We want to add a palletizing station to the catalogue, for small food and packaging plants that still stack cartons by hand at the end of the line. It's a collaborative robot arm with its cabinet and a short infeed conveyor, serving two pallets. The arm has to be ours, so that we can repair it and stock its spares; motors, gears and the like can be bought. Plan on 300 stations a year.

It takes cartons of up to 25 kg, at least seven a minute. Typical is 380 x 230 x 230 mm, but widths run from 220 to 400. They come taped along the middle of the top. Pallets are 1,100 x 1,100 x 150, stand on the floor, are changed with a pallet truck, and get stacked to 2 m above the floor. Customers' lines deliver at 650 mm. Everything, pallets and infeed included, has to stand on 3.5 x 3 m. Keep it under 600 kg, and let a forklift carry the station from the side, with tines up to 150 wide and 40 thick.

Sites have three-phase 220 V, and we may draw 3 kW. Air is 5 to 7 bar. There's cardboard dust and the odd splash, so the arm should be IP54. Customers will fit their own tools too, so the tool face is ISO 9409-1-63-4-M6. People walk up to change pallets: it must stop for a gate or a light curtain. If the power fails, the arm stays up and the carton stays on. And someone must be able to push the arm off a trapped person without starting the drives.

---

**What the brief asks of the arm**

The farthest carton centre lies 1,391 mm aside of the arm's axis and 434 toward the conveyor, so 1,457 out. The hardest places are that corner on the bottom layer, the same corner at 2 m, and the nearest carton at 2 m, where the arm must fold. The worst load is 25 kg at full stretch.

**1. A 2 m stack: lift the arm, don't lengthen it**

The wrist works 391 above the carton's top. With the shoulder fixed at 1,485, lifting a carton clear of its neighbours at the top far corner puts the wrist about 1,155 up and 1,446 out: 1,850 from the shoulder. Links of 940 and 900 reach 1,840. A longer arm would load the shoulder in every cycle. I put the arm on a column with 600 mm of lift. Normal running uses it up to 500, which brings that distance down to √(655² + 1,446²) = 1,587, and keeps the top 100 for raising the arm off someone. The lift need only step between layers, so 100 mm/s will do.

**2. Folding over the near cartons**

At 2 m, with the lift at 500, the nearest carton closes the elbow to about 40°. The upper arm therefore stands 225 beside the base axis, and the elbow brings the forearm back over it. The two profiles pass 139 apart. An in-line elbow would bring them together. J5 keeps the tool plumb and J6 turns the carton; J4 rolls the forearm, so that customers' own tools can also work at a slant.

**3. Holding 25 kg at the shoulder**

The carton puts 25 × 9.81 × 1.84 = 451 N m on J2. The arm and gripper add an estimated 577, so 1,028. A balancing spring would have to turn with J1 and would fill the space beside the upper arm, so J2 gets a larger drive: a size 65 reducer at 120:1. Its 14 N m motor gives 14 × 120 × 0.7 = 1,176 N m, rated 1,150. At 120°/s the motor turns at 2,400 rpm; 160:1 would ask 3,200.

| Joint | Reducer | Rated / peak, N m | Asked |
|---|---|---|---|
| J1 | 50, 160:1 | 610 / 1,400 | about 710 while accelerating |
| J2 | 65, 120:1 | 1,150 / 1,600 | 1,028 held |
| J3 | 40, 160:1 | 380 / 800 | 408 held |
| J4 | 32, 100:1 | 137 / 330 | about 133 in a 0.5 g swing, with gripper and wrist |
| J5 | 25, 100:1 | 67 / 170 | 69 in that swing |
| J6 | 25, 100:1 | 67 / 170 | turns the carton about its own middle |

Each reducer's crossed roller bearing carries the next link. At J1, J2 and J3 four 8 mm dowels, reamed through both pieces, lock the spigot. J2's brake can put 14 × 120 = 1,680 N m on them, or 5.1 kN a dowel.

**4. A lift that can't drop**

Column, arm and carton hang with about 187 kg, or 1.83 kN. A 32 × 10 ball screw carries them. The 2.39 N m servo drives it through 24 and 60 teeth and gives 3.4 kN at 90% efficiency. A lost belt would cut off the motor's brake, so the screw has its own: 8 N m against less than 3. A sensor also watches the belt.

Two size 30 rails take the tilt. The blocks stand 235 apart in height, so the stretched arm puts 1,028 / 0.235 / 2 = 2.2 kN on each, against 38.7 kN.

With the lift down, the arm plate is 20 above the roof and could trap a hand. In normal running the lift therefore works from 90 mm up, to 500. The lowest part is only for parking, at a creep with a button held.

**5. Standing firm between two pallets**

The base is 800 wide, with a pallet 6 mm off each side. Wide outriggers there would block the pallets, so a 1,720 cross beam passes behind them and carries feet 1,400 apart. Pallet stops screw to the same beam. Some 408 kg of station at about 0.5 m from the tipping line gives 2.0 kN m. The stretched arm and its carton, 100 kg with their centre about 1.05 m out, put 100 × 9.81 × 0.55 = 0.5 kN m against it. The side skirts have two fork openings of 280 × 46.

**6. Gripping across a taped seam**

A suction cup over the middle can leak at the seam. The gripper has two rows of six foam-faced cells with a 12 mm land between them for the seam, and each cell has a check valve. The worst cell needs an estimated 87 N in a stop without power. At 0.6 bar of vacuum a cell of 50 × 40 would hold 118 N. That's a margin of 1.4, where porous card asks 2, so each cell needs 2 × 87 / 0.06 = 2,900 mm². The cells are therefore 74 × 40, with round corners: one holds 2,924 mm² × 0.06 = 175 N, and all twelve 2.1 kN. This makes the gripper 178 wide, still inside the narrowest carton's 220. It weighs 0.9 kg more than with the smaller cells, which the sums for J2 to J5 include. J1 and J3 have soft brakes, 5 and 4 N m, to keep stops gentle. A bistable valve leaves the vacuum on when power goes, as long as the site's air lasts.

**7. Leads through the joints, air outside**

Power and bus run through the hollow shafts, out of reach. Two 6 mm air tubes would leave the cables no room to twist in the wrist's 13 mm bore, so they run in a 24 mm hose with a loop at each joint. The hose limits J1 to 150° either way. Six separate loops follow the lift.

**8. Stopping, and freeing someone**

A safety relay takes the stop button, gate and curtain, and cuts the drive power. For release it feeds 24 V to the arm while a button is held. One chosen joint then opens its brake, with its motor windings shorted so that it only creeps.

**9. Feeding cartons in line**

The roller tops are at 651. The guides slide in slots from 200 to 460 apart, on posts between the rollers. J2 could swing the gripper down into them, so over the conveyor the controller's zone keeps it above their tops, at 742.

**How the pieces are made**

- Base, mast and column: S235 plate and box section, laser-cut or sawn, then welded. Seats for rails, blocks and ball nut are ground after welding, since welding pulls them out of true.
- Cabinet: 1.5 mm DC01, laser-cut, bent and welded.
- Joint housings: A356, sand cast. Six shapes at 300 a year don't justify die-casting dies. Bores are machined.
- Joint caps: PC-ABS, moulded, 3 mm wall, 1° draft.
- Links: fluted 6063 extrusions with screw ports, between turned 6061 flanges.
- Output flanges: 7075, turned. Rotor shafts: 42CrMo4, with ground journals.
- Gripper: 6063 extrusion, PVC cell frame, EPDM foam that peels off when worn.
- Hose holder, saddles and guide noses: PA12, sintered.
- Bought: motors, reducers, brakes, encoders, rails, screw, servo, rollers and electrics.

**Order of assembly and service**

1. Weld and coat the base; fit feet, mast and lift.
2. Fit the wired backplate and lower the cabinet over it.
3. Build and test each joint on the bench. Reamed pairs stay together.
4. Bolt on arm plate and foot, then the joints and links outward, plugging leads on the way.
5. Fit gripper and hose; test earthing, stops and full load.
6. On site, level the station, dock the conveyor, and anchor the pallet stops.

For service, four screws free a joint's cap and uncover its board. Two doors open the cabinet when the left pallet is empty.

**Check against the brief**

- 25 kg: met at J2, at 89% of rating. J3 misses its rating: it holds 408 N m against 380, or 490 with the tool held out. Its reducer may average 1.7 times its rating, but this will shorten its life. J1 also passes its rating while accelerating, 710 against 610. Both lives stay open until worked out from the cycle's average torque; if either falls short, that joint needs a larger reducer. J5 is 2 N m over its rating in a hard swing, and far under its peak. J5 can't hold a carton out sideways for long, so loads travel plumb.
- Seven a minute: to be tested. The arm's moves for a third-layer carton are planned at 7.2 s, or 8.3 a minute, provided that the lift stays at one height within a layer. Emptying the gripper's 3.4 L takes the ejector at least another 0.8 s, which makes 7.5 a minute before letting go is counted. At full reach and load J2 lifts at only about 55°/s.
- 2 m stack: met at near and far corners, with 1,587 of the links' 1,840 and the elbow at 40°, where it can close to 20°.
- Carton widths: met, 200 to 460. Line height: met, 651.
- Pallets: met; they stand on the floor, open to a pallet truck from the front.
- Floor: met, 3,012 × 2,711 over the pallets and the guides' noses.
- Mass: 475 kg estimated. A sum of the pieces comes nearer 545, so weigh the first one; both are under 600, but neither counts the vacuum pump, battery and crank, for which the higher one leaves 55 kg.
- Forklift: met, 280 × 46 openings.
- 3 kW: met on paper for lasting loads; short peaks are to be tested, and if they pass 3 kW the controller must limit the joints' currents. Arm 32 A × 48 V, lift 750 W and controls 240 W make 2.5 kW, or 2.8 at 90% efficiency. At 100 mm/s the lift takes only 1.83 kN × 0.1 m/s = 0.18 kW, which leaves room for a poorer efficiency.
- Air: the regulator covers 5 to 7 bar, but the ejector is rated at 6, so the grip at 5 bar is to be tested.
- IP54: lip seals and foam gaskets are there, but the spigots and link flanges have no seal in the model yet and must be bedded in sealant; then to be tested.
- Tool face: met, four M6 on a 63 mm circle round a 40 H7 recess.
- Our own arm: met; housings, shafts, links and drive boards are ours, motors and gears bought.
- Collaborative arm: not shown. Nothing in the model safely limits the arm's force or speed, so gate or curtain must guard it until contact forces are worked out and limited.
- Gate and curtain: met for the stop itself, by a socket at the rear. The curtain's distance must be worked out from the stopping time, once measured. Each site still needs its own risk assessment.
- Power failure: missed for the carton. The brakes hold the arm, J2's with 1,680 N m against 1,028 and J3's with 4 × 160 = 640 against 490 with the tool held out; to be tested at full load. The carton stays on only while the site's air pressure lasts, since there's no air reservoir, and one that fed the ejector for minutes would be too large. The ejector's check valve keeps the grip from venting at once, but it still leaks away through the card. It needs a small vacuum pump on the release's battery, to hold the carton until it has been set down by the release. At rest a cell carries only 25 × 9.81 / 12 = 20 N, but the pump must still be sized for the card's leaks.
- Release: missed when the mains fail, and for the lift. With mains power it's provided for the six joints, to be tested, but with the arm far out one person holds the button while another pushes. It must get a battery, a button on a lead, and a hand crank outside the cabinet that turns the lift screw past both brakes, all still to be sized. The button on a lead must be dead in set-up mode, where the fixed one keeps hands 750 from the arm plate, and its two channels need one input more than the safety relay has free. Pallets block the sides and the screw's end has only 6 mm below it, so the crank's way in from the front must still be found. The crank also raises a stretched arm, which takes 1,028 / 1.84 = 559 N to push up; normal running leaves the lift's top 100 mm free for that.
- Still open: the motor figures for J1 and J2 need the suppliers' confirmation.

**What comes next**

1. Work out the vacuum pump and the release's battery, button and crank, and bring them into the model that follows, which doesn't have them yet.
2. Test grip, vacuum supply and release with 25 kg on the arm. Until they pass, no station is released, since each keeps a person from harm.

design.py (build123d, millimetres) builds the pieces and their assembly, and ends with product, the parts list, where each made piece names the folder of its shop programs. Part 1 of 6:

FILE: design.py
"""Cobot palletizing workstation: a six-axis arm on a lift column, in a cabinet on a welded base."""

import functools
import itertools
import math
from types import SimpleNamespace as Sizes

from build123d import *


UP = (Align.CENTER, Align.CENTER, Align.MIN)
DOWN = (Align.CENTER, Align.CENTER, Align.MAX)
CUT = Mode.SUBTRACT
CLEAR = {3: 3.4, 4: 4.5, 5: 5.5, 6: 6.6, 8: 9, 10: 11, 12: 13.5, 16: 17.5}  # clearance holes, ISO 273
PITCH = {3: 0.5, 4: 0.7, 5: 0.8, 6: 1, 8: 1.25, 10: 1.5, 12: 1.75, 16: 2}
HEAD = {3: 5.5, 4: 7, 5: 8.5, 6: 10, 8: 13, 10: 16, 12: 18, 16: 24}  # socket cap screws, ISO 4762
SUNK = 2.24  # head of a countersunk screw, in diameters, ISO 10642
FIT = 0.04  # play of a pilot in its bore
PRESS, SEAT = 0.012, 0.02  # interference of a bearing on its journal (k5); play of its outer ring, which slides in its seat
PIN_PLAY = 0.2  # of a dowel that only clocks a piece, beside the pilot that centres it
PIN_PROUD = 7  # an output flange's dowel is pressed in on the bench until it stands out so far
LEAD = 0.5  # lead-in chamfer
EDGE_BREAK = 0.3  # cut edges that a hand meets are chamfered so much before coating; on sheets it isn't drawn

# ---- Axes. J1 stands on the origin, and the conveyor lies toward +y.
LIFT_STROKE = 600
SHOULDER_Z = 1485
UPPER_ARM = 940
ARM_OFFSET = 225  # from J1 to the upper arm
FOREARM = 900
WRIST_OFFSET = 180  # from the forearm to J6
ELBOW_Z = SHOULDER_Z + UPPER_ARM

# ---- Joint drives. Their z runs from the reducer's seat toward the cap.
SLANT = 15  # of the seam between housing and cap
EGG = 0.8  # small end of a barrel's outline, as a share of its radius
GASKET_T, CAP_GAP, END_GAP = 1.5, 1, 1.2  # as cut; foam squeezed under a cap; rubber squeezed under the gripper's end caps
CAP_WALL, DRAFT, CAP_ANGLES = 3, 1, (58, 140)
CAP_FILLET = CAP_WALL / 2  # where a boss meets the wall
RIM_GAP, RIM_T = 1, 4  # an output flange's rim, beside the housing's mouth
SPIGOT_L, RING_AT = 18, 9.5  # its spigot, and the ring of screws that holds it
SPIGOT_FIT = 0.05  # its play: the screws have next to no gap to draw shut
RING_SINK = 0.5
PILOT = 2.5  # depth of pilots and spigots inside a joint
SEAL_W, SEAL_GRIP, SEAL_LIP = 6, 0.3, 0.6  # a shaft seal, and its interference in the bore and on the hub
PLATE_T = 9  # brake plate
RING_W = 6  # encoder rings and readers
READER = Sizes(deep=12, wide=24, screws=17, ear=3, gap=0.5)  # it reads across 0.1 to 1
WAVE_WASHER = Sizes(t=0.4, high=2, free=4, rim=3.2, newtons=50)  # preloads a rotor's bearing, and takes up the errors of length
# Pull dowels between the ring screws of the large spigots carry torque and tilt. Only the outer wall has pilot holes: the bare flange is screwed into it,
# both are drilled and reamed through in one pass, marked as a pair, and washed before the joint is built.
SHEAR_PIN = Sizes(d=8, long=16, n=4, m=5, pilot=6, reamed=7.98)
# J1 and J3 have lighter springs in their brakes, so that a stop without power leaves the carton on the gripper and the reducer under its peak.
SOFT_BRAKES = {"J1": ("Swing", 5), "J3": ("Elbow", 4)}  # N m; J1 holds no weight, and J3's gives 640 N m against 408
BOARD_LIFT, BOARD_T = 10, 1.6
GAP_PAD = Sizes(x=-33, wide=11, long=70, t=11)  # leads the heat of a large board's bridge into the encoder plate
POST_ANGLE = 45  # of the first of four posts under encoder plate and board

# What sits behind the motor comes in two sizes
BIG = Sizes(name="Large", bearing=(40, 52, 7), shoulder=43, shaft_bore=34, flats=38, ring_seat=37, brake_d=100, brake_h=22, brake_pcd=89, brake_m=4, disc_d=76, brake_nm=10,
            ring_d=52, tube_d=32, tube_bore=24, tube_bearing=(30, 42, 7), tube_seat=28, post_pcd=118, post_m=4, post_l=30, carrier_t=8.5, board_d=132, board_hole=26,
            power_d=4.5, power_pitch=7.2, bus_d=3.5, phase_d=2.8, phase_pitch=10, drop=40)
SMALL = Sizes(name="Small", bearing=(25, 37, 7), shoulder=27, shaft_bore=19.5, flats=23, ring_seat=22, brake_d=64, brake_h=17, brake_pcd=56, brake_m=3, disc_d=46, brake_nm=2,
              ring_d=34, tube_d=18, tube_bore=13, tube_bearing=(17, 26, 5), tube_seat=16, post_pcd=74, post_m=3, post_l=25, carrier_t=6.5, board_d=83, board_hole=15,
              power_d=4.2, bus_d=2.5, phase_d=1.6, phase_pitch=3.96, drop=15)
J2_REAR = Sizes(**dict(vars(BIG), brake_d=108, brake_pcd=97, disc_d=86, brake_nm=14, drop=43))  # the large size with a wider brake
SOCKETS = {"motor": (-0.68, 0), "brake": (-0.36, 0.68), "motor encoder": (0.3, 0.74), "output encoder": (0.3, -0.74),  # on a drive board, in its radii
           "tube power": (0.7, 0.27), "tube bus": (0.4, 0.5), "branch power": (0.4, -0.44), "branch bus": (0.67, -0.3), "wrist power": (0.03, 0.7)}


def drive_sizes(gear_nm=None, winding="", **given):
    """A joint size, with the places along its axis that follow from its parts."""
    s = Sizes(winding=winding, **given)
    s.gear_rated, s.gear_peak = gear_nm or (s.rated, s.peak)  # the reducer's own figures, where the motor sets the joint's
    s.r = s.d / 2
    s.skirt = s.out_z + SEAL_W  # the housing reaches this far over the reducer
    s.seal_bore, s.skirt_bore, s.flange_d, s.hub_d = s.d - 6, s.d - 8, s.d - 9, s.d - 20
    s.rim_z = -s.skirt - RIM_GAP - RIM_T  # where the next link seats
    s.rotor_z = s.depth + 5.5
    s.stack_z = s.rotor_z + 2
    s.stack_end = s.stack_z + s.stack
    s.hub_end = s.stack_end + 2
    s.input_end = s.depth + 1.5 + s.sink
    s.coil_bore = s.motor_d - 2 * s.motor_rim + 1
    s.bearing_z = s.stack_end + s.coil + 1.5
    s.plate_z = s.bearing_z + PILOT
    s.brake_z = s.bearing_z + PLATE_T
    s.motor_ring_z = s.brake_z + s.rear.brake_h + 1
    s.carrier_z = s.brake_z + s.rear.post_l
    s.carrier_top = s.carrier_z + s.rear.carrier_t
    s.out_ring_z = s.carrier_top + 0.5
    s.board_z = s.carrier_top + BOARD_LIFT
    s.plate_d = s.plate_pcd + HEAD[s.plate_m] + 2
    return s


# Barrel and cap (d to cap_round); then wall, reducer, motor and screws
SHOULDER = drive_sizes(name="Shoulder", d=192, bulge=22, cap_h=81, cap_round=22, wall=6, ledge=13, cap_m=4, core_r=87, rear=BIG,
                       size=50, ratio=160, rated=610, peak=1400, speed=120, body=156, depth=42, flange_t=14, pcd=170, n=16, m=6, out_z=24, out_d=132, out_pcd=104, out_n=12, out_m=8,
                       input_d=78, input_bore=52, input_pcd=65, input_m=5, sink=28, motor_d=140, stack=32, coil=6.5, gap_d=106, rotor_bore=88, motor_rim=3, slots=24, poles=28, motor_nm=10,
                       plate_pcd=147, plate_m=5, spigot=164, spigot_bore=142, ring_n=16, ring_m=6,
                       winding=", peak 13 N m at 40 A, 0.35 mH a phase", grams=(6300, 2100, 800, 1050, 560, 600))
# J2 holds the stretched arm, and has a larger reducer and motor than J1, on the same spigot
J2_DRIVE = drive_sizes(name="J2", d=224, bulge=6, cap_h=81, cap_round=30, wall=6, ledge=13, cap_m=4, core_r=103, rear=J2_REAR,
                       size=65, ratio=120, rated=1150, peak=1600, speed=120, body=188, depth=59, flange_t=14, pcd=202, n=24, m=6, out_z=24, out_d=164, out_pcd=114, out_n=16, out_m=8,
                       input_d=102, input_bore=68, input_pcd=88, input_m=5, sink=28, motor_d=170, stack=32, coil=6.5, gap_d=132, rotor_bore=112, motor_rim=3, slots=24, poles=28, motor_nm=14,
                       plate_pcd=177, plate_m=5, spigot=SHOULDER.spigot, spigot_bore=SHOULDER.spigot_bore, ring_n=SHOULDER.ring_n, ring_m=SHOULDER.ring_m,
                       gear_nm=(1230, 3200), winding=", peak 20 N m at 40 A, 0.55 mH a phase", grams=(12200, 2900, 1300, 1440, 800, 850))
ELBOW = drive_sizes(name="Elbow", d=168, bulge=40, cap_h=53, cap_round=18, wall=6, ledge=13, cap_m=4, core_r=74, rear=BIG,
                    size=40, ratio=160, rated=380, peak=800, speed=120, body=132, depth=38, flange_t=12, pcd=146, n=12, m=6, out_z=22, out_d=112, out_pcd=88, out_n=12, out_m=6,
                    input_d=64, input_bore=46, input_pcd=55, input_m=4, sink=22, motor_d=115, stack=25, coil=6.5, gap_d=87, rotor_bore=72, motor_rim=2.8, slots=24, poles=28, motor_nm=4.3,
                    plate_pcd=122, plate_m=5, spigot=128, spigot_bore=106, ring_n=12, ring_m=6, grams=(3700, 1200, 500, 560, 330, 330))
ROLL = drive_sizes(name="Roll", d=152, bulge=34, cap_h=70, cap_round=20, wall=5, ledge=12, cap_m=4, core_r=65, rear=SMALL,
                   size=32, ratio=100, rated=137, peak=330, speed=180, body=114, depth=32, flange_t=11, pcd=130, n=12, m=5, out_z=20, out_d=92, out_pcd=66, out_n=8, out_m=6,
                   input_d=54, input_bore=34, input_pcd=44, input_m=4, sink=12, motor_d=100, stack=15, coil=6, gap_d=75, rotor_bore=62, motor_rim=2.5, slots=24, poles=28, motor_nm=2.4,
                   plate_pcd=107, plate_m=4, grams=(2200, 700, 280, 270, 220, 170))
WRIST = drive_sizes(name="Wrist", d=112, bulge=10, cap_h=55, cap_round=10, wall=5, ledge=9.5, cap_m=3, core_r=51, rear=SMALL,
                    size=25, ratio=100, rated=67, peak=170, speed=234, body=85, depth=24, flange_t=9, pcd=95, n=8, m=4, out_z=17, out_d=68, out_pcd=48, out_n=8, out_m=5,
                    input_d=42, input_bore=26, input_pcd=33.5, input_m=3, sink=2.5, motor_d=70, stack=18, coil=5, gap_d=51, rotor_bore=40, motor_rim=2, slots=18, poles=20, motor_nm=1.25,
                    plate_pcd=77, plate_m=4, spigot=76, spigot_bore=60, ring_n=8, ring_m=5, grams=(950, 320, 130, 160, 110, 112))
DRIVES = (SHOULDER, J2_DRIVE, ELBOW, ROLL, WRIST)

# ---- Links: fluted extrusions between round flanges
UPPER = Sizes(name="Upper arm", side=100, corner=25, wall=4, flute=12, port_m=8, port=(40, 19), flange_d=164, flange_t=14, collar=16, pilot=116, pcd=142, m=8, bore=62)
FORE = Sizes(name="Forearm", side=72, corner=18, wall=3, flute=8, port_m=6, port=(28.5, 13), flange_d=108, flange_t=12, collar=12, pilot=80, pcd=94, m=5, bore=46)
LINK_N = 8  # screws in each ring
LINK_FIT = 0.15  # play of a link flange's pilot
LINK_PLAY = 0.3  # of a profile in its socket
PORT_DEPTH = 26
FACE_RING = 22  # tapped ring inside a branch
J2_PILOT = Sizes(deep=8, step=2.5)  # J2's ring runs into the wall round the reducer: its bore ends on a step, and stays as cast below it
LINK_PILOT = 4  # a flange's spigot, and how far the profile sinks into its plate
CONE_L = 24  # J4's output flange


def housing_sizes(axis, drive, mouth, top, branch_d, branch_l, origin, x_dir, z_dir, link=None, takes=None):
    """A T housing. Its z runs along the joint from mouth to cap, its x along the branch, which carries a link or takes another joint's output."""
    h = Sizes(axis=axis, drive=drive, mouth=mouth, top=top, branch_d=branch_d, branch_l=branch_l, link=link, takes=takes)
    h.seat, h.seam = mouth + drive.skirt, top - drive.cap_h
    h.at = Plane(origin, x_dir=x_dir, z_dir=z_dir).location
    h.drive_at = h.at * Pos(0, 0, h.seat)
    return h


STEP = RIM_GAP + RIM_T
J2 = housing_sizes("J2", J2_DRIVE, -104, 147, 160, 122, (-ARM_OFFSET, 0, SHOULDER_Z), (0, 0, 1), (-1, 0, 0), link=UPPER)
J1 = housing_sizes("J1", SHOULDER, -115, 160, 180, ARM_OFFSET + J2.mouth - STEP, (0, 0, SHOULDER_Z), (-1, 0, 0), (0, 0, 1), takes=J2_DRIVE)
J3 = housing_sizes("J3", ELBOW, -115, 120, 160, 100, (-ARM_OFFSET, 0, ELBOW_Z), (0, 0, -1), (-1, 0, 0), link=UPPER)
J4 = housing_sizes("J4", ROLL, -90, 130, 144, ARM_OFFSET + J3.mouth - STEP, (0, 0, ELBOW_Z), (-1, 0, 0), (0, -1, 0), takes=ELBOW)
J5 = housing_sizes("J5", WRIST, -62, 98, 104, 80, (0, FOREARM, ELBOW_Z), (0, -1, 0), (1, 0, 0), link=FORE)
J6 = housing_sizes("J6", WRIST, -62, 98, 90, WRIST_OFFSET + J5.mouth - STEP, (-WRIST_OFFSET, FOREARM, ELBOW_Z), (1, 0, 0), (0, 0, 1), takes=WRIST)
JOINTS = (J1, J2, J3, J4, J5, J6)
BLEND = 5  # between barrel and branch
BULGE_FROM = 20  # behind the mouth
LEDGE_T = 12
POCKET = Sizes(step=1, tip=2.5, floor=26)  # in a bulge: it begins so far outside the room under the cap, and its floor follows the skin
FEED_RIB = Sizes(r=30, over=2.5)  # three round ribs, so much thicker than the cap's ledge, feed it from the motor's thick wall as the casting freezes
UPPER.length = UPPER_ARM - J2.branch_l - J3.branch_l - 2 * (UPPER.flange_t - LINK_PILOT)
FORE_ROOT = -J4.mouth + STEP + CONE_L
FORE.length = FOREARM - FORE_ROOT - J5.branch_l - 2 * (FORE.flange_t - LINK_PILOT)

# ---- Foot
FOOT_Z = 1290
FOOT = Sizes(d=180, bore=150, flange_d=236, flange_t=14, pcd=210, m=12, dowel=8, high=SHOULDER_Z + J1.mouth - STEP - FOOT_Z)

# ---- Tool flange, ISO 9409-1-63-4-M6, and gripper
TOOL = Sizes(neck_d=88, neck_l=28, d=80, length=53, pcd=63, m=6, recess=40, recess_l=6, pin=6, thread=14, pin_hole=9, floor=17, room=62, socket_z=-40)
TOOL_SOCKET = Sizes(m=8, pitch=1)  # M8 circular connector, IEC 61076-2-104
STEM = Sizes(flange_t=10, d=40, bore=16, length=160, pcd=28, m=5, thread=16, pilot=3)
BRIDGE = Sizes(wide=70, long=170, t=8, corner=10, screws=(50, 150), m=6)
BAR = Sizes(wide=178, high=50, long=300, corner=2, top=7, bottom=9, side=4, port=(160, 30), m=5, thread=16, cap_t=12)
# The blue block under the body is a stiff frame faced with foam. Its twelve cells hold 175 N each at 0.6 bar of vacuum, 2100 N together, and the land between
# their two rows covers the carton's flap seam. Swung across the rows at 0.5 g, a 25 kg carton asks 48 N of a cell.
FOAM = Sizes(t=20, frame_t=30, m=4, screws=(-2, 0, 2), sink=12)  # screws: on these ribs, counted from the middle
CELL = Sizes(wide=74, long=40, corner=6.5, n=6, land=12, rib=8, valve_h=5, valve_x=31)  # valve_x: from the gripper's middle
GRIP_DROP = BAR.high + FOAM.frame_t + FOAM.t  # from the body's top to the carton
G18, G18_PITCH = 9.73, 0.907  # G1/8 ports, ISO 228
EJECTOR = Sizes(at=(40, -112), wide=26, long=54, high=30, screws=40, inlet=38, ring=(12, 1.5))
HOSE_END = Sizes(x=65, y=-48, wide=40, t=3, root=10, top=56, screws=(22, 22))  # the bracket that takes the hose's pull
SWITCH_AT, BLOW_OFF_AT = (-30, -115), (-5, 108)

# ---- Hose and its holders
HOSE_D = 24
HOSE_GLAND = Sizes(m=20, bore=15, d=31, floor=9, long=27)
HOLDER = Sizes(wide=20, wall=5, lift=24, ear=(22, 36), m=5, z=10)  # on J2's housing
SADDLE = Sizes(lift=50, tongue=2.5, across=26)
BAND = Sizes(wide=14, t=0.6)
UPPER_BAND_Z, FORE_BAND_Y = 2281, 765

# ---- Base
DECK_Z = 235
BASE = Sizes(wide=800, front=-895, rear=730, t=6, low=120, forks=(-200, 230), fork_w=280, fork_z=(134, 180), sensor=(15, 138))
RIBS_Y, FOOT_RIB_Y = (-380, 420), -650
BEAM = Sizes(wide=100, high=80, wall=4, corner=8, z=140, cap_t=3)  # box section of foot tubes and cross beam
FOOT_TUBE = Sizes(x=320, front=-898, long=260, foot_y=-790)
CROSS_BEAM = Sizes(long=1720, y=680, foot_x=700)
PALLET_STOP = Sizes(x=1110, long=690, t=6, low=4, high=138, foot=84, screws=(270, 320), screw_z=120, anchors=150, anchor_d=14)  # shimmed and anchored to the floor on site, M12
UPRIGHT = Sizes(side=40, wall=4, corner=6, long=540, x=(145, -185), screws=(25, 268, 510))  # carry the backplate; x as on it
BOSS = Sizes(side=60, t=16, m=16)
BEARER = Sizes(wide=40, high=45, x=152, bolts=(-80, 20, 120, 285), m=16)
DECK_BOLT = 7.5  # for the cabinet's screws
DECK_HOLE, BUSH_D = (76, -30), 14  # for the pallet sensors' leads, between the two fork lanes
SENSOR = Sizes(m=12, long=40, nut=6)  # set flush, out of harm's way

# ---- Lift
MAST_FOOT = Sizes(wide=356, front=-110, rear=310, t=15)
FLOOR_Z = DECK_Z + MAST_FOOT.t
MAST = Sizes(wide=300, deep=100, wall=5, corner=10, long=975, cap_t=10)
STOP = Sizes(wide=260, t=8, screws=(-110, -45, 45, 110), inset=18)
RAIL = Sizes(x=120, wide=28, high=26, long=960, pitch=80, z=265, sink=12, m=8)  # profile rail, size 30
PAD = Sizes(wide=40, t=12)
BLOCK = Sizes(wide=60, long=97.4, high=45, screws=40, z=(325, 560))
COLUMN = Sizes(side=180, wall=5, corner=10, z=475, cap_t=20, nut_t=14.5, hole=90, gland_z=600, earth=(64, 560))
DUCT = Sizes(wide=150, deep=45, z=560, long=590)  # inside the column; it keeps the leads off the screw
LOOPS = {"plus": Sizes(m=16, x=-58, y=-273), "minus": Sizes(m=16, x=-27, y=-243), "bus": Sizes(m=12, x=2, y=-215),  # each lead's gland, its place on the column and on the bracket
         "valves": Sizes(m=12, x=27, y=-191), "air": Sizes(m=16, x=56, y=-163), "earth": Sizes(m=12, x=None, y=-135)}
FEED_D = 7  # the arm's 48 V come by two sheathed single cores of 6 mm2, made for drag chains
GLANDS = {12: (4, "3.5 to 7"), 16: (8, "4.5 to 10"), 20: (12, "7 to 13")}  # bore as clamped, and the cables that each grips
ARM_PLATE = Sizes(wide=250, front=-125, rear=215, t=20, m=10, channel=26, channel_deep=13, channel_end=165)
COLUMN.long = FOOT_Z - ARM_PLATE.t - COLUMN.cap_t - COLUMN.z
CARRIAGE = Sizes(wide=310, z=280, long=330, t=14.5)
CARRIAGE_RIB = Sizes(x=74, t=12, deep=26, toe=8, z=300)
GROUND = 0.5  # comes off rail pads, drive bars, carriage and nut plate after welding, and off both faces of the drive plate
RAIL_Y = COLUMN.side / 2 + CARRIAGE.t + BLOCK.high
MAST.y = RAIL_Y + PAD.t + MAST.deep / 2
BUFFER = Sizes(d=20, high=25, m=6, stud=7, points=((-60, 101), (60, 101)))
LOWER_BUFFER = Sizes(d=40, high=30, m=8, stud=12, points=((-60, 97), (60, 97)))  # 200 N/mm each: the column's weight squeezes them by 4.5
STOP_BLOCK = Sizes(long=50, deep=15, high=20, y=100)  # steel: 10 past the lower buffers, with the arm plate still 10 over the roof, and 5 past the upper ones
# The switches sense the carriage across 5 mm. The upper one trips 10 mm before the buffers. The lower one trips at 80 mm, where a hand still has
# 100 mm between arm plate and roof. It goes to the safety relay: below it the lift only creeps, in set-up mode, while the hold-to-run button is held.
LIMIT = Sizes(side=40, deep=52, screws=54, z=(360, 1200))
SCREW = Sizes(d=32, lead=10, top=1155, shoulder=426, journal=25, end_d=19, end=256, nut_d=50, nut_l=90, flange_d=80, flange_t=12, pcd=65)  # DIN 69051
SUPPORT = Sizes(d=98, side=79, t=27, pilot=63, deep=30, pcd=80, sink=13)  # FK25
SUPPORT_NUT = Sizes(pitch=1.5, d=43, flats=35, long=15, nose=3)  # M25, clamps the support's bearings against the screw's shoulder
DRIVE_PLATE = Sizes(z=385, t=11, wide=244, deep=120, notch=92, bar_x=105, bar_w=20, bar_deep=160, screws=80)
BRAKE_RING = Sizes(d=105, t=36, support_hole=20, brake_hole=14, key_hole=8)  # centred on the support's pilot; the lock nut turns inside it, 2 over the brake
# The screw has its own brake, between its bearing and the pulley: 8 N m against the 2.5 N m of the hanging column, whether the belt is on or not.
SCREW_BRAKE = Sizes(d=103, long=49.8, pcd=90, m=5, flange=7, disc=7, disc_d=77, bore=36, hub=30, hub_l=20, nm=8)
BELT_EYE = -67  # a sensor looks through the left drive bar at the belt, 56 away; its beam passes 16 clear of the pulley, and without the belt meets nothing for 190
MOTOR_PLATE = Sizes(wide=160, deep=104, t=12, screws=(126, 70), drop=75, tighten=3, slacken=10)  # hangs on spacers under the drive plate's fork, and slides to fit and tension the belt
SERVO = Sizes(y=-167.5, side=80, long=165, pilot=70, pcd=90, shaft=19, shaft_l=40)
BELT = Sizes(z=272, wide=15, t=2.2, pitch=5, small=24, large=60, set_screw=22, flat=1.5, key=13)
KEY = Sizes(wide=6, long=20, sunk=3.5, hub=2.8)  # DIN 6885 A
VALVE_BOX = Sizes(deep=92, high=41.5, posts=((-108, 140), (108, 198)), gland=(152, 19))
VALVE = Sizes(long=70, wide=62, high=28, x=-58, y=167, screws=(30, 38))

# ---- Cabinet
SHEET, BEND_R = 1.5, 1.5
CAB = Sizes(wide=420, front=-870, rear=330, top=1250, brow=925, crest=-585, corner=20, leg=55, crest_r=12, flange=25, bolts=(-760, -420, -160, 270))
CAB.angle = math.degrees(math.atan2(CAB.top - CAB.brow, CAB.crest - CAB.front))
CLINCH = {6: Sizes(shank=8.7, d=11, high=4), 4: Sizes(shank=5.4, d=7.9, high=2)}  # nuts in the foot flanges and the backplate
EARTH = Sizes(long=10, flange=1, lug=1, washer=0.7, wall=(-360, 925), post_z=(840, 960), door=65, deck=(40, -395), mast=(60, -90))  # M6 studs
DOOR = Sizes(front=-785, rear=305, low=280, top=1200, post_y=-200, post=44, margin=50, gap=3, lap=12, liner=18)
HINGE = Sizes(z=(347, 740, 1133), long=44, leaf=20, t=6, screws=(13, 13))
LOCK = Sizes(d=19, reach=45, low=487, handle=745, high=985, deep=16, play=0.4)
STIFFENER = Sizes(wide=70, crown=34, deep=14, long=760, z=320)
SCREEN = Sizes(wide=345, high=255, t=6, at=265, body=(318, 228), deep=42)
BUTTON_AT, BUTTON_X, BUTTON_D = 73, (-117, -39, 39, 117), 22  # stop, reset, start and hold-to-run
LAMP_POINTS = ((-110, -395), (110, -395))
VENT = Sizes(side=165, t=9, hole=116, screws=105, louvres=12, pitch=11, slot=8, fall=8, front_z=343, rear_z=1060)  # the rear one
ISOLATOR_AT, MODE_AT = (-480, 1100), (-740, 960)  # main switch and key switch, on the right wall
INLETS = Sizes(mains=(-182, 330), roller=(-182, 400), eye=(-182, 435), guard=(-182, 475), air=(-182, 640), regulator=(-60, 560), regulator_screws=40)  # on the rear panel

# ---- Electrics. On the backplate x runs toward the screen and y up from the deck.
BACKPLATE = Sizes(x=120, y=-545, wide=490, low=6, high=665, t=2.5, flange=42,
                  earths=((-215, 630), (-185, 630), (-155, 630), (-150, 36), (-220, 36)))  # lugs for supply, cabinet, column, deck and mast
BRACKET = Sizes(z=895, long=180, screws=(830, 865))  # holds the loops that follow the column
DIN_RAIL = Sizes(long=440, y=575, wide=35, high=7.5, screws=(-210, 0, 210))  # EN 60715
UNITS = {  # place, case, what it is, grams
    "Arm supply": ((-85, 150), (278, 178, 64), "enclosed power supply, 220 V in, 48 V 62 A 3000 W out, with fan", 4000),
    "Mains filter": ((160, 115), (110, 70, 60), "three-phase mains filter 250 V 16 A", 800),
    "Brake resistor": ((160, 215), (110, 40, 30), "shunt regulator 52 V with brake resistor 200 W and thermal cut-out", 500),
    "Robot controller": ((75, 375), (220, 160, 70), "robot controller 24 V, CAN FD, 32 inputs and 32 outputs", 1800),
    "Lift drive": ((-140, 375), (60, 170, 140), "servo drive 220 V 750 W with 24 V control input, safe torque off and two brake outputs", 1300)}
RAIL_UNITS = {  # places along the rail, case, what it is, grams
    "Circuit breaker": ((186,), (54, 85, 70), "miniature circuit breaker, 3 poles, 16 A", 350),
    "Contactor": ((134, 87), (45, 80, 85), "contactor, 3 poles, 18 A, 24 V coil with suppressor, mirror contact", 480),
    "Safety relay": ((40,), (45, 100, 110), "configurable safety relay 24 V, 20 inputs with test pulses, monitored reset, contactor feedback, delayed outputs, PL d", 320),
    "Speed monitor": ((4,), (23, 100, 110), "safe speed monitor 24 V for one sine-cosine encoder, two-channel output, PL d", 130),
    "Roller driver": ((-21,), (23, 90, 90), "motor roller driver 24 V 4 A, separate power and logic inputs", 120),
    "Control supply": ((-62,), (55, 120, 105), "rail power supply, 220 V in, 24 V 10 A 240 W out", 900),
    "Terminal block": ((-123,), (62, 52, 45), "rail terminal block, 10 ways, 10 mm2, with fuses", 180),
    "Release relay": ((-165,), (18, 90, 110), "safety contact extension 24 V 6 A, two force-guided relays in series, feedback contact", 170),
    "Release diode": ((-185,), (18, 80, 60), "rail diode module 100 V 5 A, with 4 A fuse", 60),
    "Arm breaker": ((-205,), (18, 85, 70), "DC circuit breaker, 1 pole, 60 V 32 A", 120)}

# ---- Conveyor, pallets and cartons
CONVEYOR = Sizes(wide=750, front=770, long=960, top=645, high=130, t=3, lip=25, sill=45, stop=685, stop_lip=30, sensor=(90, 662))
ROLLER = Sizes(d=50, long=690, z=626, first=28, pitch=113, n=9, shaft=14, play=0.3, notch=16, grooves=(310, 325), belt=5)  # the first runs 3 from the end stop: no finger is drawn in
BELT_GUARD = Sizes(inner=296, step=351.5, outer=372, rise=10, x=360, screws=(-395, -170, 170, 395))
SIDE_COVER = Sizes(out=10, inner=351, low=512, chamfer=(60, 22))  # over the left frame's roller screws, on the holes that take the belt guard on the right
LEG = Sizes(side=40, wall=3, corner=5, y=(80, 880), low=70, plate_t=12, m=12)
GUIDE = Sizes(x=130, y=540, z=717, long=950, high=50, strip=10, bar=12, bar_high=35, screws=(-420, -140, 140, 420), nose=25, nose_screws=20)
GUIDE_POST = Sizes(y=(197.5, 762.5), wide=50, t=6, foot=84, bolts=(36, 68), screws=26)  # stands between two rollers
GUIDE_BEAM = Sizes(long=736, wide=50, high=30, t=4, slot=(158, 320))  # the guides are set from 200 to 460 apart
TIE = Sizes(x=250, wide=40, t=4, y=690)
PALLET = Sizes(side=1100, high=150, deck=42, leg=160, x=956, y=74)
CARTON = Sizes(long=380, wide=230, high=228, wall=4, at=(-714, 316))


# ================================================================ Helpers


def polar(pcd, n, start=0.0):
    """Points evenly spaced round a circle."""
    return [(pcd / 2 * math.cos(a), pcd / 2 * math.sin(a)) for a in (math.radians(start + 360 * k / n) for k in range(n))]


def grid(dx, dy, x=0.0, y=0.0):
    """The four corners of a rectangle about (x, y)."""
    return [(x + i * dx / 2, y + j * dy / 2) for i in (-1, 1) for j in (-1, 1)]


def level(z):
    """The plane at height z, seen from above."""
    return Plane.XY.offset(z)


def under(z):
    """The plane at height z, seen from below; its y is the piece's -y."""
    return Plane((0, 0, z), x_dir=(1, 0, 0), z_dir=(0, 0, -1))


def half_section(*corners):
    """A section to revolve about z. Corners are (diameter, z), or (diameter, z, chamfer)."""
    with BuildSketch(Plane.XZ, mode=Mode.PRIVATE) as section:
        Polygon(*[(c[0] / 2, c[1]) for c in corners], align=None)
        for d, z, size in (c for c in corners if len(c) == 3):
            chamfer(section.vertices().sort_by_distance((d / 2, z, 0))[0], size)
    return section.sketch.face()


def ring_section(inner, outer, z0, z1, edge=0):
    """The section of a plain ring, with its outer edges broken."""
    broken = (edge,) if edge else ()
    return half_section((inner, z0), (outer, z0, *broken), (outer, z1, *broken), (inner, z1))


def holes(plane, points, d, depth):
    """Drills into the part at hand, down from the plane."""
    with Locations(*[plane.location * Pos(*p) for p in points]):
        Cylinder(d / 2, depth, align=DOWN, mode=CUT)


def ring_places(d, n, z, start=0.5):
    """Places round a cylinder about z, each looking outward; the first lies so many pitches from x."""
    return [Plane((x, y, z), x_dir=(0, 0, 1), z_dir=(x, y, 0)).location for x, y in polar(d, n, start * 360 / n)]


def pin_places(s, d, z):
    """Shear pins through the spigot of the joint size s; the wrists need none."""
    return ring_places(d, SHEAR_PIN.n, z, 0) if s.rear is not SMALL else []


def pin_holes(places, d, wall):
    for place in places:
        holes(Plane(place), [(0, 0)], d, wall + 1)


def ring_holes(places, m, wall):
    """Countersunk holes for a ring of screws, their heads just under the skin."""
    with Locations(*[p * Pos(0, 0, -RING_SINK) for p in places]):
        Cylinder(CLEAR[m] / 2, wall + 1, align=DOWN, mode=CUT)
        with Locations((0, 0, 1)):
            Cone(CLEAR[m] / 2, SUNK * m / 2 + 1, (SUNK * m - CLEAR[m]) / 2 + 1, align=DOWN, mode=CUT)


def tap_depth(m, reach):
    """How deep a blind hole is drilled for a screw that goes so far in."""
    return math.ceil(reach + 4 * PITCH[m])


# ================================================================ Housings and caps


def egg(s, inset=0.0):
    """A barrel's outline: round toward the branch, drawn out on the far side."""
    r, small, shift = s.r - inset, EGG * s.r - inset, s.bulge + (1 - EGG) * s.r
    lean = math.asin((r - small) / shift)
    big_end = lambda side: (-r * math.sin(lean), side * r * math.cos(lean))
    small_end = lambda side: (-shift - small * math.sin(lean), side * small * math.cos(lean))
    with BuildSketch(mode=Mode.PRIVATE) as outline:
        with BuildLine():
            ThreePointArc(big_end(-1), (r, 0), big_end(1))
            Line(big_end(1), small_end(1))
            ThreePointArc(small_end(1), (-shift - small, 0), small_end(-1))
            Line(small_end(-1), big_end(-1))
        make_face()
    return outline.sketch.face()


def seam_plane(z):
    """The slanted seam of a cap, which crosses the axis at z."""
    return Plane(Location((0, 0, z), (0, -SLANT, 0)))


def cap_screws(s):
    """The four screws of a cap, where they cross its seam."""
    inset, slope = s.ledge - s.cap_m / 2 - 2, math.tan(math.radians(SLANT))
    near, far = polar(2 * (s.r - inset), 1, CAP_ANGLES[0])[0], polar(2 * (EGG * s.r - inset), 1, CAP_ANGLES[1])[0]
    return [(x, side * y, x * slope) for x, y in (near, (far[0] - s.bulge - (1 - EGG) * s.r, far[1])) for side in (1, -1)]


def branch_plane(h, back=0.0):
    """The end face of a branch, or a plane so far behind it."""
    return Plane((h.branch_l - back, 0, 0), x_dir=(0, 1, 0), z_dir=(1, 0, 0))


def housing_skin(h, past=0.0):
    """Barrel, bulge and branch as one solid, run out so far past the three machined ends."""
    s, start = h.drive, h.mouth + BULGE_FROM
    with BuildPart(mode=Mode.PRIVATE) as bulge:
        extrude(level(h.mouth) * egg(s), h.top - h.mouth, dir=(0, 0, 1))
        with BuildSketch(Plane.XZ) as ramp:
            foot, knee = s.r - 4, (s.r + s.bulge + 0.5, start + (s.bulge + 4) / 2)
            Polygon((0, start), (foot, start), knee, (knee[0], h.top), (0, h.top), align=None)
            fillet(ramp.vertices().sort_by_distance((*knee, 0))[0], 0.7 * s.bulge)
        revolve(axis=Axis.Z, mode=Mode.INTERSECT)
    with BuildPart(mode=Mode.PRIVATE) as skin:
        with Locations((0, 0, h.mouth - past)):
            Cylinder(s.r, h.top - h.mouth + past, rotation=(0, 0, 180), align=UP)
        with Locations(branch_plane(h, -past)):
            Cylinder(h.branch_d / 2, h.branch_l + past, rotation=(0, 0, 90), align=DOWN)
        fillet([e for e in skin.edges() if e.geom_type not in (GeomType.LINE, GeomType.CIRCLE)], BLEND)
        add(bulge.part)
        split(bisect_by=seam_plane(h.seam + past), keep=Keep.BOTTOM)
    return skin.part


def hollow_bulge(s):
    return s.bulge > 15


def inner_egg(s, inset):
    """The inside of a barrel's wall or ledge. Where the bulge is hollow, a feed rib stands in it, and one on each flank."""
    centre = s.r - s.ledge - FEED_RIB.over + FEED_RIB.r
    with BuildSketch(mode=Mode.PRIVATE) as outline:
        add(egg(s, inset))
        if hollow_bulge(s):
            with Locations((0, centre), (0, -centre), (-centre - s.bulge, 0)):
                Circle(FEED_RIB.r, mode=CUT)
    return outline.sketch.face()


def bulge_pocket(h, top):
    """Beside the motor. The wall that it leaves round the stator is thick enough to feed the barrel's far flank."""
    s, floor = h.drive, h.mouth + BULGE_FROM + POCKET.floor
    inner, outer = s.r - s.wall + POCKET.step, s.r + s.bulge
    with BuildPart(mode=Mode.PRIVATE) as pocket:
        with BuildSketch(level(top)) as crescent:
            add(inner_egg(s, s.wall))
            Circle(inner, mode=CUT)
            fillet(crescent.vertices().group_by(Axis.X)[-1], POCKET.tip)
        extrude(amount=h.mouth - top)
        revolve(half_section((0, floor), (2 * inner, floor), (2 * outer, floor + (outer - inner) / 2), (2 * outer, top), (0, top)), Axis.Z, mode=Mode.INTERSECT)
    return pocket.part


def housing_room(h, stock=0.0):
    """The cored inside: the bores of the drive with their machining stock, the room under the cap and the way into the branch."""
    s, ring_end = h.drive, h.seat + h.drive.plate_z + 2
    mouth_d, ring_l = (h.link.pilot, FACE_RING) if h.link else (h.takes.spigot, SPIGOT_L + 1)
    with BuildPart(mode=Mode.PRIVATE) as branch:
        with Locations(branch_plane(h, ring_l)):
            Cylinder(h.branch_d / 2 - s.wall if h.link else mouth_d / 2 - 3, h.branch_l - ring_l, align=DOWN)
        revolve(half_section((0, h.mouth), (s.d, h.mouth), (s.d, h.seat + 20), (2 * s.core_r, h.seat + 20 + s.r - s.core_r), (2 * s.core_r, ring_end), (0, ring_end)), Axis.Z, mode=CUT)
    with BuildPart(mode=Mode.PRIVATE) as room:
        extrude(level(ring_end) * inner_egg(s, s.wall), h.top - ring_end, dir=(0, 0, 1))
        if hollow_bulge(s):
            add(bulge_pocket(h, ring_end))
        split(bisect_by=seam_plane(h.seam - LEDGE_T), keep=Keep.BOTTOM)
        extrude(level(ring_end) * inner_egg(s, s.ledge), h.top + 40 - ring_end, dir=(0, 0, 1))
        add(branch.part)
        with Locations(branch_plane(h, ring_l)):
            Cylinder(mouth_d / 2 - (J2_PILOT.step if h is J2 else stock), ring_l + 40, align=UP)
        bores = [(s.skirt_bore, -s.skirt - 40), (s.skirt_bore, 0), (s.body, 0), (s.body, s.depth + 1), (s.motor_d, s.depth + 1), (s.motor_d, s.stack_end), (s.coil_bore, s.stack_end)]
        bores = [(d - 2 * stock, h.seat + z - stock) for d, z in bores]
        revolve(half_section((0, bores[0][1]), *bores, (bores[-1][0], ring_end + 1), (0, ring_end + 1)), Axis.Z)
    return room.part


def grip(m, through):
    """The stock length of a screw through so much, with about one and a half diameters of thread."""
    return min((6, 8, 10, 12, 16, 20, 25, 30, 35, 40, 45, 50), key=lambda length: abs(length - through - 1.5 * m))


def reach(m, through):
    """How far that screw goes into its thread."""
    return grip(m, through) - through


def flange_points(s):
    return polar(s.pcd, s.n, 180 / s.n)


def plate_points(s):
    return polar(s.plate_pcd, 4, 20)


def link_points(link):
    return polar(link.pcd, LINK_N, 180 / LINK_N)


def branch_ring(h):
    return [branch_plane(h).location * p for p in ring_places(h.branch_d, h.takes.ring_n, -RING_AT)]


def branch_pins(h):
    return [branch_plane(h).location * p for p in pin_places(h.takes, h.branch_d, -RING_AT)]


def holder_plane():
    """Where the hose holder sits on J2's barrel; its x runs along the barrel, toward the mouth."""
    return Plane((0, -J2_DRIVE.r, HOLDER.z), x_dir=(0, 0, -1), z_dir=(0, -1, 0))


def holder_points():
    return [(x, 0) for x in HOLDER.ear]


HOLDER_HOLE = 11
CAP_FOOT, SPOT, SLEEVE_T = 4, 1, 1  # a cap's wells end so far over the seam, the spot faces so far under it; the flange of the sleeve between them
SLEEVE_L = CAP_FOOT + SPOT + SLEEVE_T


def make_housing(h):
    s = h.drive
    with BuildPart() as housing:
        add(housing_skin(h))
        add(housing_room(h), mode=CUT)
        with Locations((0, 0, h.mouth)):  # seat of the seal, with its lead-in
            Cylinder(s.seal_bore / 2, SEAL_W, align=UP, mode=CUT)
            Cone(s.seal_bore / 2 + LEAD, s.seal_bore / 2, LEAD, align=UP, mode=CUT)
        with Locations((0, 0, h.seat)):  # lead-ins for reducer and stator
            Cone(s.body / 2 + LEAD, s.body / 2, LEAD, align=UP, mode=CUT)
        with Locations((0, 0, h.seat + s.depth + 1)):
            Cone(s.motor_d / 2 + LEAD, s.motor_d / 2, LEAD, align=UP, mode=CUT)
        with Locations((0, 0, h.seat + s.plate_z)):  # seat of the brake plate
            Cylinder(s.plate_d / 2 + 1, 3, align=UP, mode=CUT)
        holes(under(h.seat), flange_points(s), s.m, tap_depth(s.m, reach(s.m, s.flange_t)))
        holes(level(h.seat + s.plate_z), plate_points(s), s.plate_m, tap_depth(s.plate_m, reach(s.plate_m, PLATE_T - PILOT)))
        holes(level(h.seam + SPOT), cap_screws(s), s.cap_m + 2, 2 * SPOT)
        holes(level(h.seam - SPOT), cap_screws(s), s.cap_m, tap_depth(s.cap_m, reach(s.cap_m, SLEEVE_L)))
        mouth_d = h.link.pilot if h.link else h.takes.spigot
        with Locations(branch_plane(h)):
            Cone(mouth_d / 2, mouth_d / 2 + LEAD, LEAD, align=DOWN, mode=CUT)
        if h.link:
            holes(branch_plane(h), link_points(h.link), h.link.m, tap_depth(h.link.m, reach(h.link.m, h.link.flange_t)))
        else:
            ring_holes(branch_ring(h), h.takes.ring_m, (h.branch_d - mouth_d) / 2)
            pin_holes(branch_pins(h), SHEAR_PIN.reamed, (h.branch_d - mouth_d) / 2)
        if h is J2:
            holes(branch_plane(h), [(0, 0)], mouth_d, J2_PILOT.deep)
            holes(holder_plane(), holder_points(), HOLDER.m, HOLDER_HOLE)
    return housing.part


def cap_dome(s, inset):
    """A cap's outside, or a surface so far within it, as a solid down to the seam."""
    with BuildPart(mode=Mode.PRIVATE) as dome:
        extrude(level(-s.r) * egg(s, inset - s.r * math.tan(math.radians(DRAFT))), s.r + s.cap_h - inset, dir=(0, 0, 1), taper=DRAFT)
        fillet(dome.edges().group_by(Axis.Z)[-1], s.cap_round - inset)
        split(bisect_by=seam_plane(0).offset(CAP_GAP), keep=Keep.TOP)
    return dome.part


def well_r(s):
    return max(HEAD[s.cap_m] / 2 + 0.75, s.ledge - 8)


def cap_outside(s):
    """With the wells of its screws."""
    with BuildPart(mode=Mode.PRIVATE) as outside:
        add(cap_dome(s, 0))
        with Locations(*cap_screws(s)), Locations((0, 0, CAP_FOOT)):
            Cone(well_r(s), well_r(s) + s.d * math.tan(math.radians(DRAFT)), s.d, align=UP, mode=CUT)
    return outside.part


def make_cap(s):
    with BuildPart(mode=Mode.PRIVATE) as room:
        add(cap_dome(s, CAP_WALL))
        for (x, y, z), angle in zip(cap_screws(s), [side * a for a in CAP_ANGLES for side in (1, -1)]):  # a boss round each well
            with BuildSketch(Plane(Location((x, y, z - 6), (0, 0, angle)))):
                SlotCenterPoint((10, 0), (0, 0), 2 * well_r(s) + 4)
            extrude(amount=s.d, taper=-DRAFT, mode=CUT)
            fillet([e for e in room.edges(Select.NEW) if seam_plane(0).to_local_coords(e @ 0.5).Z > 2 * CAP_GAP], CAP_FILLET)
    with BuildPart() as cap:
        add(cap_outside(s))
        add(room.part, mode=CUT)
        holes(level(CAP_FOOT), cap_screws(s), s.cap_m + 1.8, 2 * CAP_FOOT)
    return cap.part


def make_cap_sleeve(m):
    """Takes the screw's force past the plastic, and sets the gasket's squeeze. Its flange lies on z = 0."""
    with BuildPart() as sleeve:
        revolve(half_section((m + 0.3, SLEEVE_T - SLEEVE_L), (m + 1.6, SLEEVE_T - SLEEVE_L), (m + 1.6, 0), (HEAD[m] + 1, 0), (HEAD[m] + 1, SLEEVE_T), (m + 0.3, SLEEVE_T)), Axis.Z)
    return sleeve.part


def make_cap_gasket(s):
    """Flat, in the plane of the seam, and as cut: the cap squeezes it, and it hugs the sleeves."""
    with BuildPart(mode=Mode.PRIVATE) as wall:
        extrude(level(-s.r) * egg(s, 0.5), s.d, dir=(0, 0, 1))
        extrude(level(-s.r) * egg(s, s.ledge), s.d, dir=(0, 0, 1), mode=CUT)
        split(bisect_by=seam_plane(0), keep=Keep.BOTTOM)
    with BuildPart() as gasket:
        extrude(seam_plane(0).to_local_coords(wall.part.faces().filter_by(seam_plane(0))[0]), GASKET_T, dir=(0, 0, 1))
        holes(level(GASKET_T), [seam_plane(0).to_local_coords(Vector(p)) for p in cap_screws(s)], s.cap_m + 1.2, GASKET_T)
    return gasket.part


# ================================================================ Inside a joint


def output_points(s):
    return polar(s.out_pcd, s.out_n, 180 / s.out_n)


def dowel_point(s):
    return [(s.out_pcd / 2, 0)]


def dowel_d(s):
    return 6 if s.out_m > 5 else 4


def input_points(s):
    return polar(s.input_pcd, 6)


def post_points(rear):
    return polar(rear.post_pcd, 4, POST_ANGLE)


def brake_points(rear):
    return polar(rear.brake_pcd, 3, 90)


def reader_points(rear, side):
    """Screws of the motor's reader (side 1) and of the output's (side -1)."""
    return [(x * READER.screws / 2, side * (rear.ring_d / 2 + READER.gap + READER.deep / 2)) for x in (-1, 1)]


DISC_T = SEAL_W + STEP  # an output flange's web
INPUT_HEAD = 11
POST_STUD = 6


def make_reducer_housing(s):
    top, sunk = 1 + PILOT - s.out_z, min(s.input_end - INPUT_HEAD - 0.5, s.depth - 1)
    with BuildPart() as housing:
        revolve(half_section((s.out_d + 1, top), (s.body, top), (s.body, -s.flange_t), (s.flange_d, -s.flange_t, LEAD), (s.flange_d, 0, LEAD), (s.body - FIT, 0), (s.body - FIT, s.depth, 1),
                             (s.input_d + 1, s.depth), (s.input_d + 1, sunk), (s.input_bore + 7, sunk), (s.input_bore + 7, -2), (s.out_d + 1, -2)), Axis.Z)
        holes(level(0), flange_points(s), CLEAR[s.m], s.flange_t)
    return housing.part


def make_reducer_output(s):
    with BuildPart() as output:
        revolve(half_section((s.input_bore + 7, -s.out_z), (s.out_d, -s.out_z, LEAD), (s.out_d, -2.3), (s.input_bore + 7, -2.3)), Axis.Z)
        holes(under(-s.out_z), output_points(s), s.out_m, reach(s.out_m, DISC_T) + 2)
        holes(under(-s.out_z), dowel_point(s), dowel_d(s) + PIN_PLAY, PIN_PROUD + 1)
    return output.part


def make_wave_generator(s):
    head = s.input_end - INPUT_HEAD
    with BuildPart() as shaft:
        revolve(half_section((s.input_bore, 1 - s.out_z), (s.input_bore + 6, 1 - s.out_z), (s.input_bore + 6, head), (s.input_d, head), (s.input_d, s.input_end, LEAD), (s.input_bore, s.input_end)), Axis.Z)
        holes(level(s.input_end), input_points(s), s.input_m, INPUT_HEAD - 1)
    return shaft.part


def make_stator_stack(s):
    with BuildPart() as stack:
        revolve(ring_section(s.gap_d, s.motor_d - FIT, s.stack_z, s.stack_end), Axis.Z)
        with Locations((0, 0, s.stack_z)), PolarLocations(s.gap_d / 2, s.slots):
            Box(2.4, 1.2, s.stack, align=UP, mode=CUT)  # slot mouths
    return stack.part

def make_stator_windings(s):
    inner, outer, edge = s.gap_d + 2.6, s.motor_d - 2 * s.motor_rim, 0.3 * s.coil
    with BuildPart() as windings:
        for root, tip in ((s.stack_z, s.stack_z - s.coil), (s.stack_end, s.stack_end + s.coil)):
            revolve(half_section((inner, root), (outer, root), (outer, tip, edge), (inner, tip, edge)), Axis.Z)
    return windings.part


def make_rotor(s):
    outer = s.gap_d - 1.2
    with BuildPart() as rotor:
        revolve(ring_section(s.rotor_bore, outer, s.rotor_z, s.hub_end), Axis.Z)
        with Locations((0, 0, s.rotor_z)), PolarLocations(outer / 2, s.poles):
            Box(4, 0.6, s.hub_end - s.rotor_z, align=UP, mode=CUT)  # between the magnets
    return rotor.part


def make_rotor_shaft(s):
    r, front, collar = s.rear, s.depth + 1.5, max(s.rotor_bore, s.input_d) + 5
    journal, end = r.bearing[0] + PRESS, s.motor_ring_z + RING_W
    with BuildPart() as shaft:
        revolve(half_section((s.input_d + FIT, front, LEAD), (collar, front), (collar, s.rotor_z), (s.rotor_bore - FIT, s.rotor_z), (s.rotor_bore - FIT, s.hub_end, LEAD),
                             (r.shoulder, s.hub_end), (r.shoulder, s.bearing_z), (journal, s.bearing_z), (journal, s.motor_ring_z, LEAD), (r.ring_seat - FIT, s.motor_ring_z),
                             (r.ring_seat - FIT, end, 0.3), (r.shaft_bore, end), (r.shaft_bore, s.input_end), (s.input_d + FIT, s.input_end)), Axis.Z)
        with Locations(*[(0, side * (r.flats / 2 + 2), s.brake_z) for side in (1, -1)]):  # flats for the brake's disc
            Box(journal, 4, s.motor_ring_z - s.brake_z, align=UP, mode=CUT)
        holes(level(s.hub_end), input_points(s), CLEAR[s.input_m], s.hub_end - s.input_end)
    return shaft.part


def lead_way(s):
    """The slot in a brake plate for the motor's leads: where it ends."""
    return -(s.gap_d / 2 + 4), 12


def make_brake_plate(s):
    r, (end, wide) = s.rear, lead_way(s)
    outer = r.bearing[1] + SEAT
    with BuildPart() as plate:
        revolve(half_section((outer, s.bearing_z, LEAD), (s.coil_bore - FIT, s.bearing_z, LEAD), (s.coil_bore - FIT, s.plate_z), (s.plate_d, s.plate_z), (s.plate_d, s.brake_z, LEAD),
                             (outer, s.brake_z, LEAD)), Axis.Z)
        with BuildSketch(level(s.bearing_z)):
            SlotCenterPoint((end - s.r, 0), (end, 0), wide)
        extrude(amount=PLATE_T, mode=CUT)
        holes(level(s.brake_z), plate_points(s), CLEAR[s.plate_m], PLATE_T)
        holes(level(s.brake_z), post_points(r), r.post_m, PLATE_T)
        holes(level(s.brake_z), brake_points(r), r.brake_m, PLATE_T)
    return plate.part


def make_brake_body(r):
    """Friction plate, spacer sleeves, armature and coil, drawn released."""
    bore = r.bearing[0] + 9
    with BuildPart() as body:
        revolve(ring_section(r.bearing[0] + 3, r.brake_d, 0, 2), Axis.Z)  # the wave washer bears on it
        revolve(half_section((bore, 5.3), (r.brake_d, 5.3), (r.brake_d, 8), (r.brake_d - 2, 8), (r.brake_d - 2, 8.4), (r.brake_d, 8.4), (r.brake_d, r.brake_h, 1), (bore, r.brake_h)), Axis.Z)
        with Locations(*brake_points(r)):
            Cylinder(r.brake_m / 2 + 1.6, 5.3, align=UP)
        holes(level(r.brake_h), brake_points(r), CLEAR[r.brake_m], r.brake_h)
        holes(level(r.brake_h), brake_points(r), HEAD[r.brake_m] + 1, r.brake_m)
    return body.part


def wave_washer_sizes(r):
    outer = r.bearing[1] - 0.4
    return round(outer - 2 * WAVE_WASHER.rim, 1), outer


def make_wave_washer(r):
    """Three waves, at its working height."""
    rise, turns = (WAVE_WASHER.high - WAVE_WASHER.t) / 2, [math.radians(a) for a in range(0, 360, 10)]
    rims = [Edge.make_spline([(d / 2 * math.cos(a), d / 2 * math.sin(a), rise + rise * math.cos(3 * a)) for a in turns], periodic=True) for d in wave_washer_sizes(r)]
    with BuildPart() as washer:
        extrude(Face.make_surface_from_curves(*rims), WAVE_WASHER.t, dir=(0, 0, 1))
    return washer.part


def make_brake_disc(r):
    hub = r.bearing[0] + 7
    with BuildPart() as disc:
        revolve(half_section((0, 2.15), (r.disc_d, 2.15), (r.disc_d, 5.15), (hub, 5.15), (hub, 12), (0, 12)), Axis.Z)
        with BuildSketch():
            Circle(r.bearing[0] / 2 + 0.05)
            Rectangle(hub, r.flats + 0.1, mode=Mode.INTERSECT)
        extrude(amount=12, mode=CUT)
    return disc.part


def make_encoder_ring(r, bore):
    with BuildPart() as ring:
        revolve(ring_section(bore, r.ring_d, 0, RING_W, 0.3), Axis.Z)
    return ring.part


def make_encoder_reader():
    """Stands on z = 0 and reads toward -y."""
    with BuildPart() as reader:
        Box(READER.wide, READER.deep, READER.ear, align=UP)
        Box(READER.screws - 7, READER.deep, RING_W + 1, align=UP)
        holes(level(READER.ear), [(x * READER.screws / 2, 0) for x in (-1, 1)], CLEAR[3], READER.ear)
    return reader.part


def scallops(r):
    """Four round notches in an encoder plate, for the cables: their centres and diameter."""
    d, inner = 0.45 * r.post_pcd, r.ring_d / 2 + READER.deep + 2
    return polar(2 * inner + d, 4), d


def make_encoder_plate(r):
    outer, (centres, notch) = r.tube_bearing[1] + SEAT, scallops(r)
    with BuildPart() as plate:
        revolve(half_section((outer, 0, LEAD), (r.board_d, 0, LEAD), (r.board_d, r.carrier_t, LEAD), (outer, r.carrier_t, LEAD)), Axis.Z)
        holes(level(r.carrier_t), centres, notch, r.carrier_t)
        holes(level(r.carrier_t), post_points(r), CLEAR[r.post_m], r.carrier_t)
        holes(level(r.carrier_t), reader_points(r, 1) + reader_points(r, -1), 3, r.carrier_t)
    return plate.part


def make_cable_tube(s):
    r, end = s.rear, s.out_ring_z + RING_W
    journal = r.tube_bearing[0]
    with BuildPart() as tube:
        revolve(half_section((r.tube_bore, s.rim_z), (journal - FIT, s.rim_z, LEAD), (journal - FIT, -s.out_z), (r.tube_d, -s.out_z), (r.tube_d, s.carrier_z), (journal + PRESS, s.carrier_z),
                             (journal + PRESS, s.out_ring_z, 0.3), (r.tube_seat - FIT, s.out_ring_z), (r.tube_seat - FIT, end, 0.3), (r.tube_bore, end)), Axis.Z)
    return tube.part


def make_output_flange(s):
    """Centred on the reducer's output. J4's is a cone that carries the forearm; the others end in a spigot for the next branch."""
    bore, face, rim = s.rear.tube_bearing[0], PILOT - s.out_z, -s.skirt - RIM_GAP
    if s is ROLL:
        end = s.rim_z - CONE_L
        outer = [(s.d, s.rim_z), (FORE.flange_d, end + 3), (FORE.flange_d, end, EDGE_BREAK), (FORE.pilot, end, LEAD), (FORE.pilot, s.rim_z)]
    else:
        end = s.rim_z - SPIGOT_L
        outer = [(s.d, s.rim_z, 3), (s.spigot - SPIGOT_FIT, s.rim_z), (s.spigot - SPIGOT_FIT, end, 1), (s.spigot_bore, end), (s.spigot_bore, s.rim_z)]
    with BuildPart() as flange:
        revolve(half_section((bore, s.rim_z), (bore, -s.out_z, 0.3), (s.out_d + FIT, -s.out_z), (s.out_d + FIT, face, LEAD), (s.hub_d, face, 1), (s.hub_d, rim), (s.d, rim, EDGE_BREAK), *outer), Axis.Z)
        holes(under(s.rim_z), output_points(s), CLEAR[s.out_m], DISC_T)
        holes(under(s.rim_z), dowel_point(s), dowel_d(s), DISC_T)
        if s is ROLL:
            holes(under(end), link_points(FORE), FORE.m, tap_depth(FORE.m, reach(FORE.m, FORE.flange_t)))
        else:
            with Locations(*spigot_ring(s)):
                Cylinder(s.ring_m / 2, (s.spigot - s.spigot_bore) / 2 + 1, align=DOWN, mode=CUT)
            pin_holes(spigot_pins(s), SHEAR_PIN.reamed, (s.spigot - s.spigot_bore) / 2)
    return flange.part


def spigot_ring(s):
    return ring_places(s.spigot, s.ring_n, s.rim_z - RING_AT)


def spigot_pins(s):
    return pin_places(s, s.spigot, s.rim_z - RING_AT)


def make_shaft_seal(s):
    """As sold; its lip runs on the output flange's hub."""
    a, b, outer = -s.skirt, -s.out_z, s.seal_bore + SEAL_GRIP
    with BuildPart() as seal:
        revolve(half_section((outer, a), (outer, b), (outer - 4, b), (outer - 4, a + 2), (s.hub_d + 4, a + 2), (s.hub_d + 3, b - 1.5), (s.hub_d - SEAL_LIP, b - 1.5), (s.hub_d + 1, a)), Axis.Z)
    return seal.part


def board_notches(r):
    """Ways for the cables past a drive board: their centres and diameter."""
    d = 0.17 * r.board_d
    return polar(r.board_d + 0.1 * d, 4), d


def socket_at(r, name):
    return [round(share * r.board_d / 2, 1) for share in SOCKETS[name]]
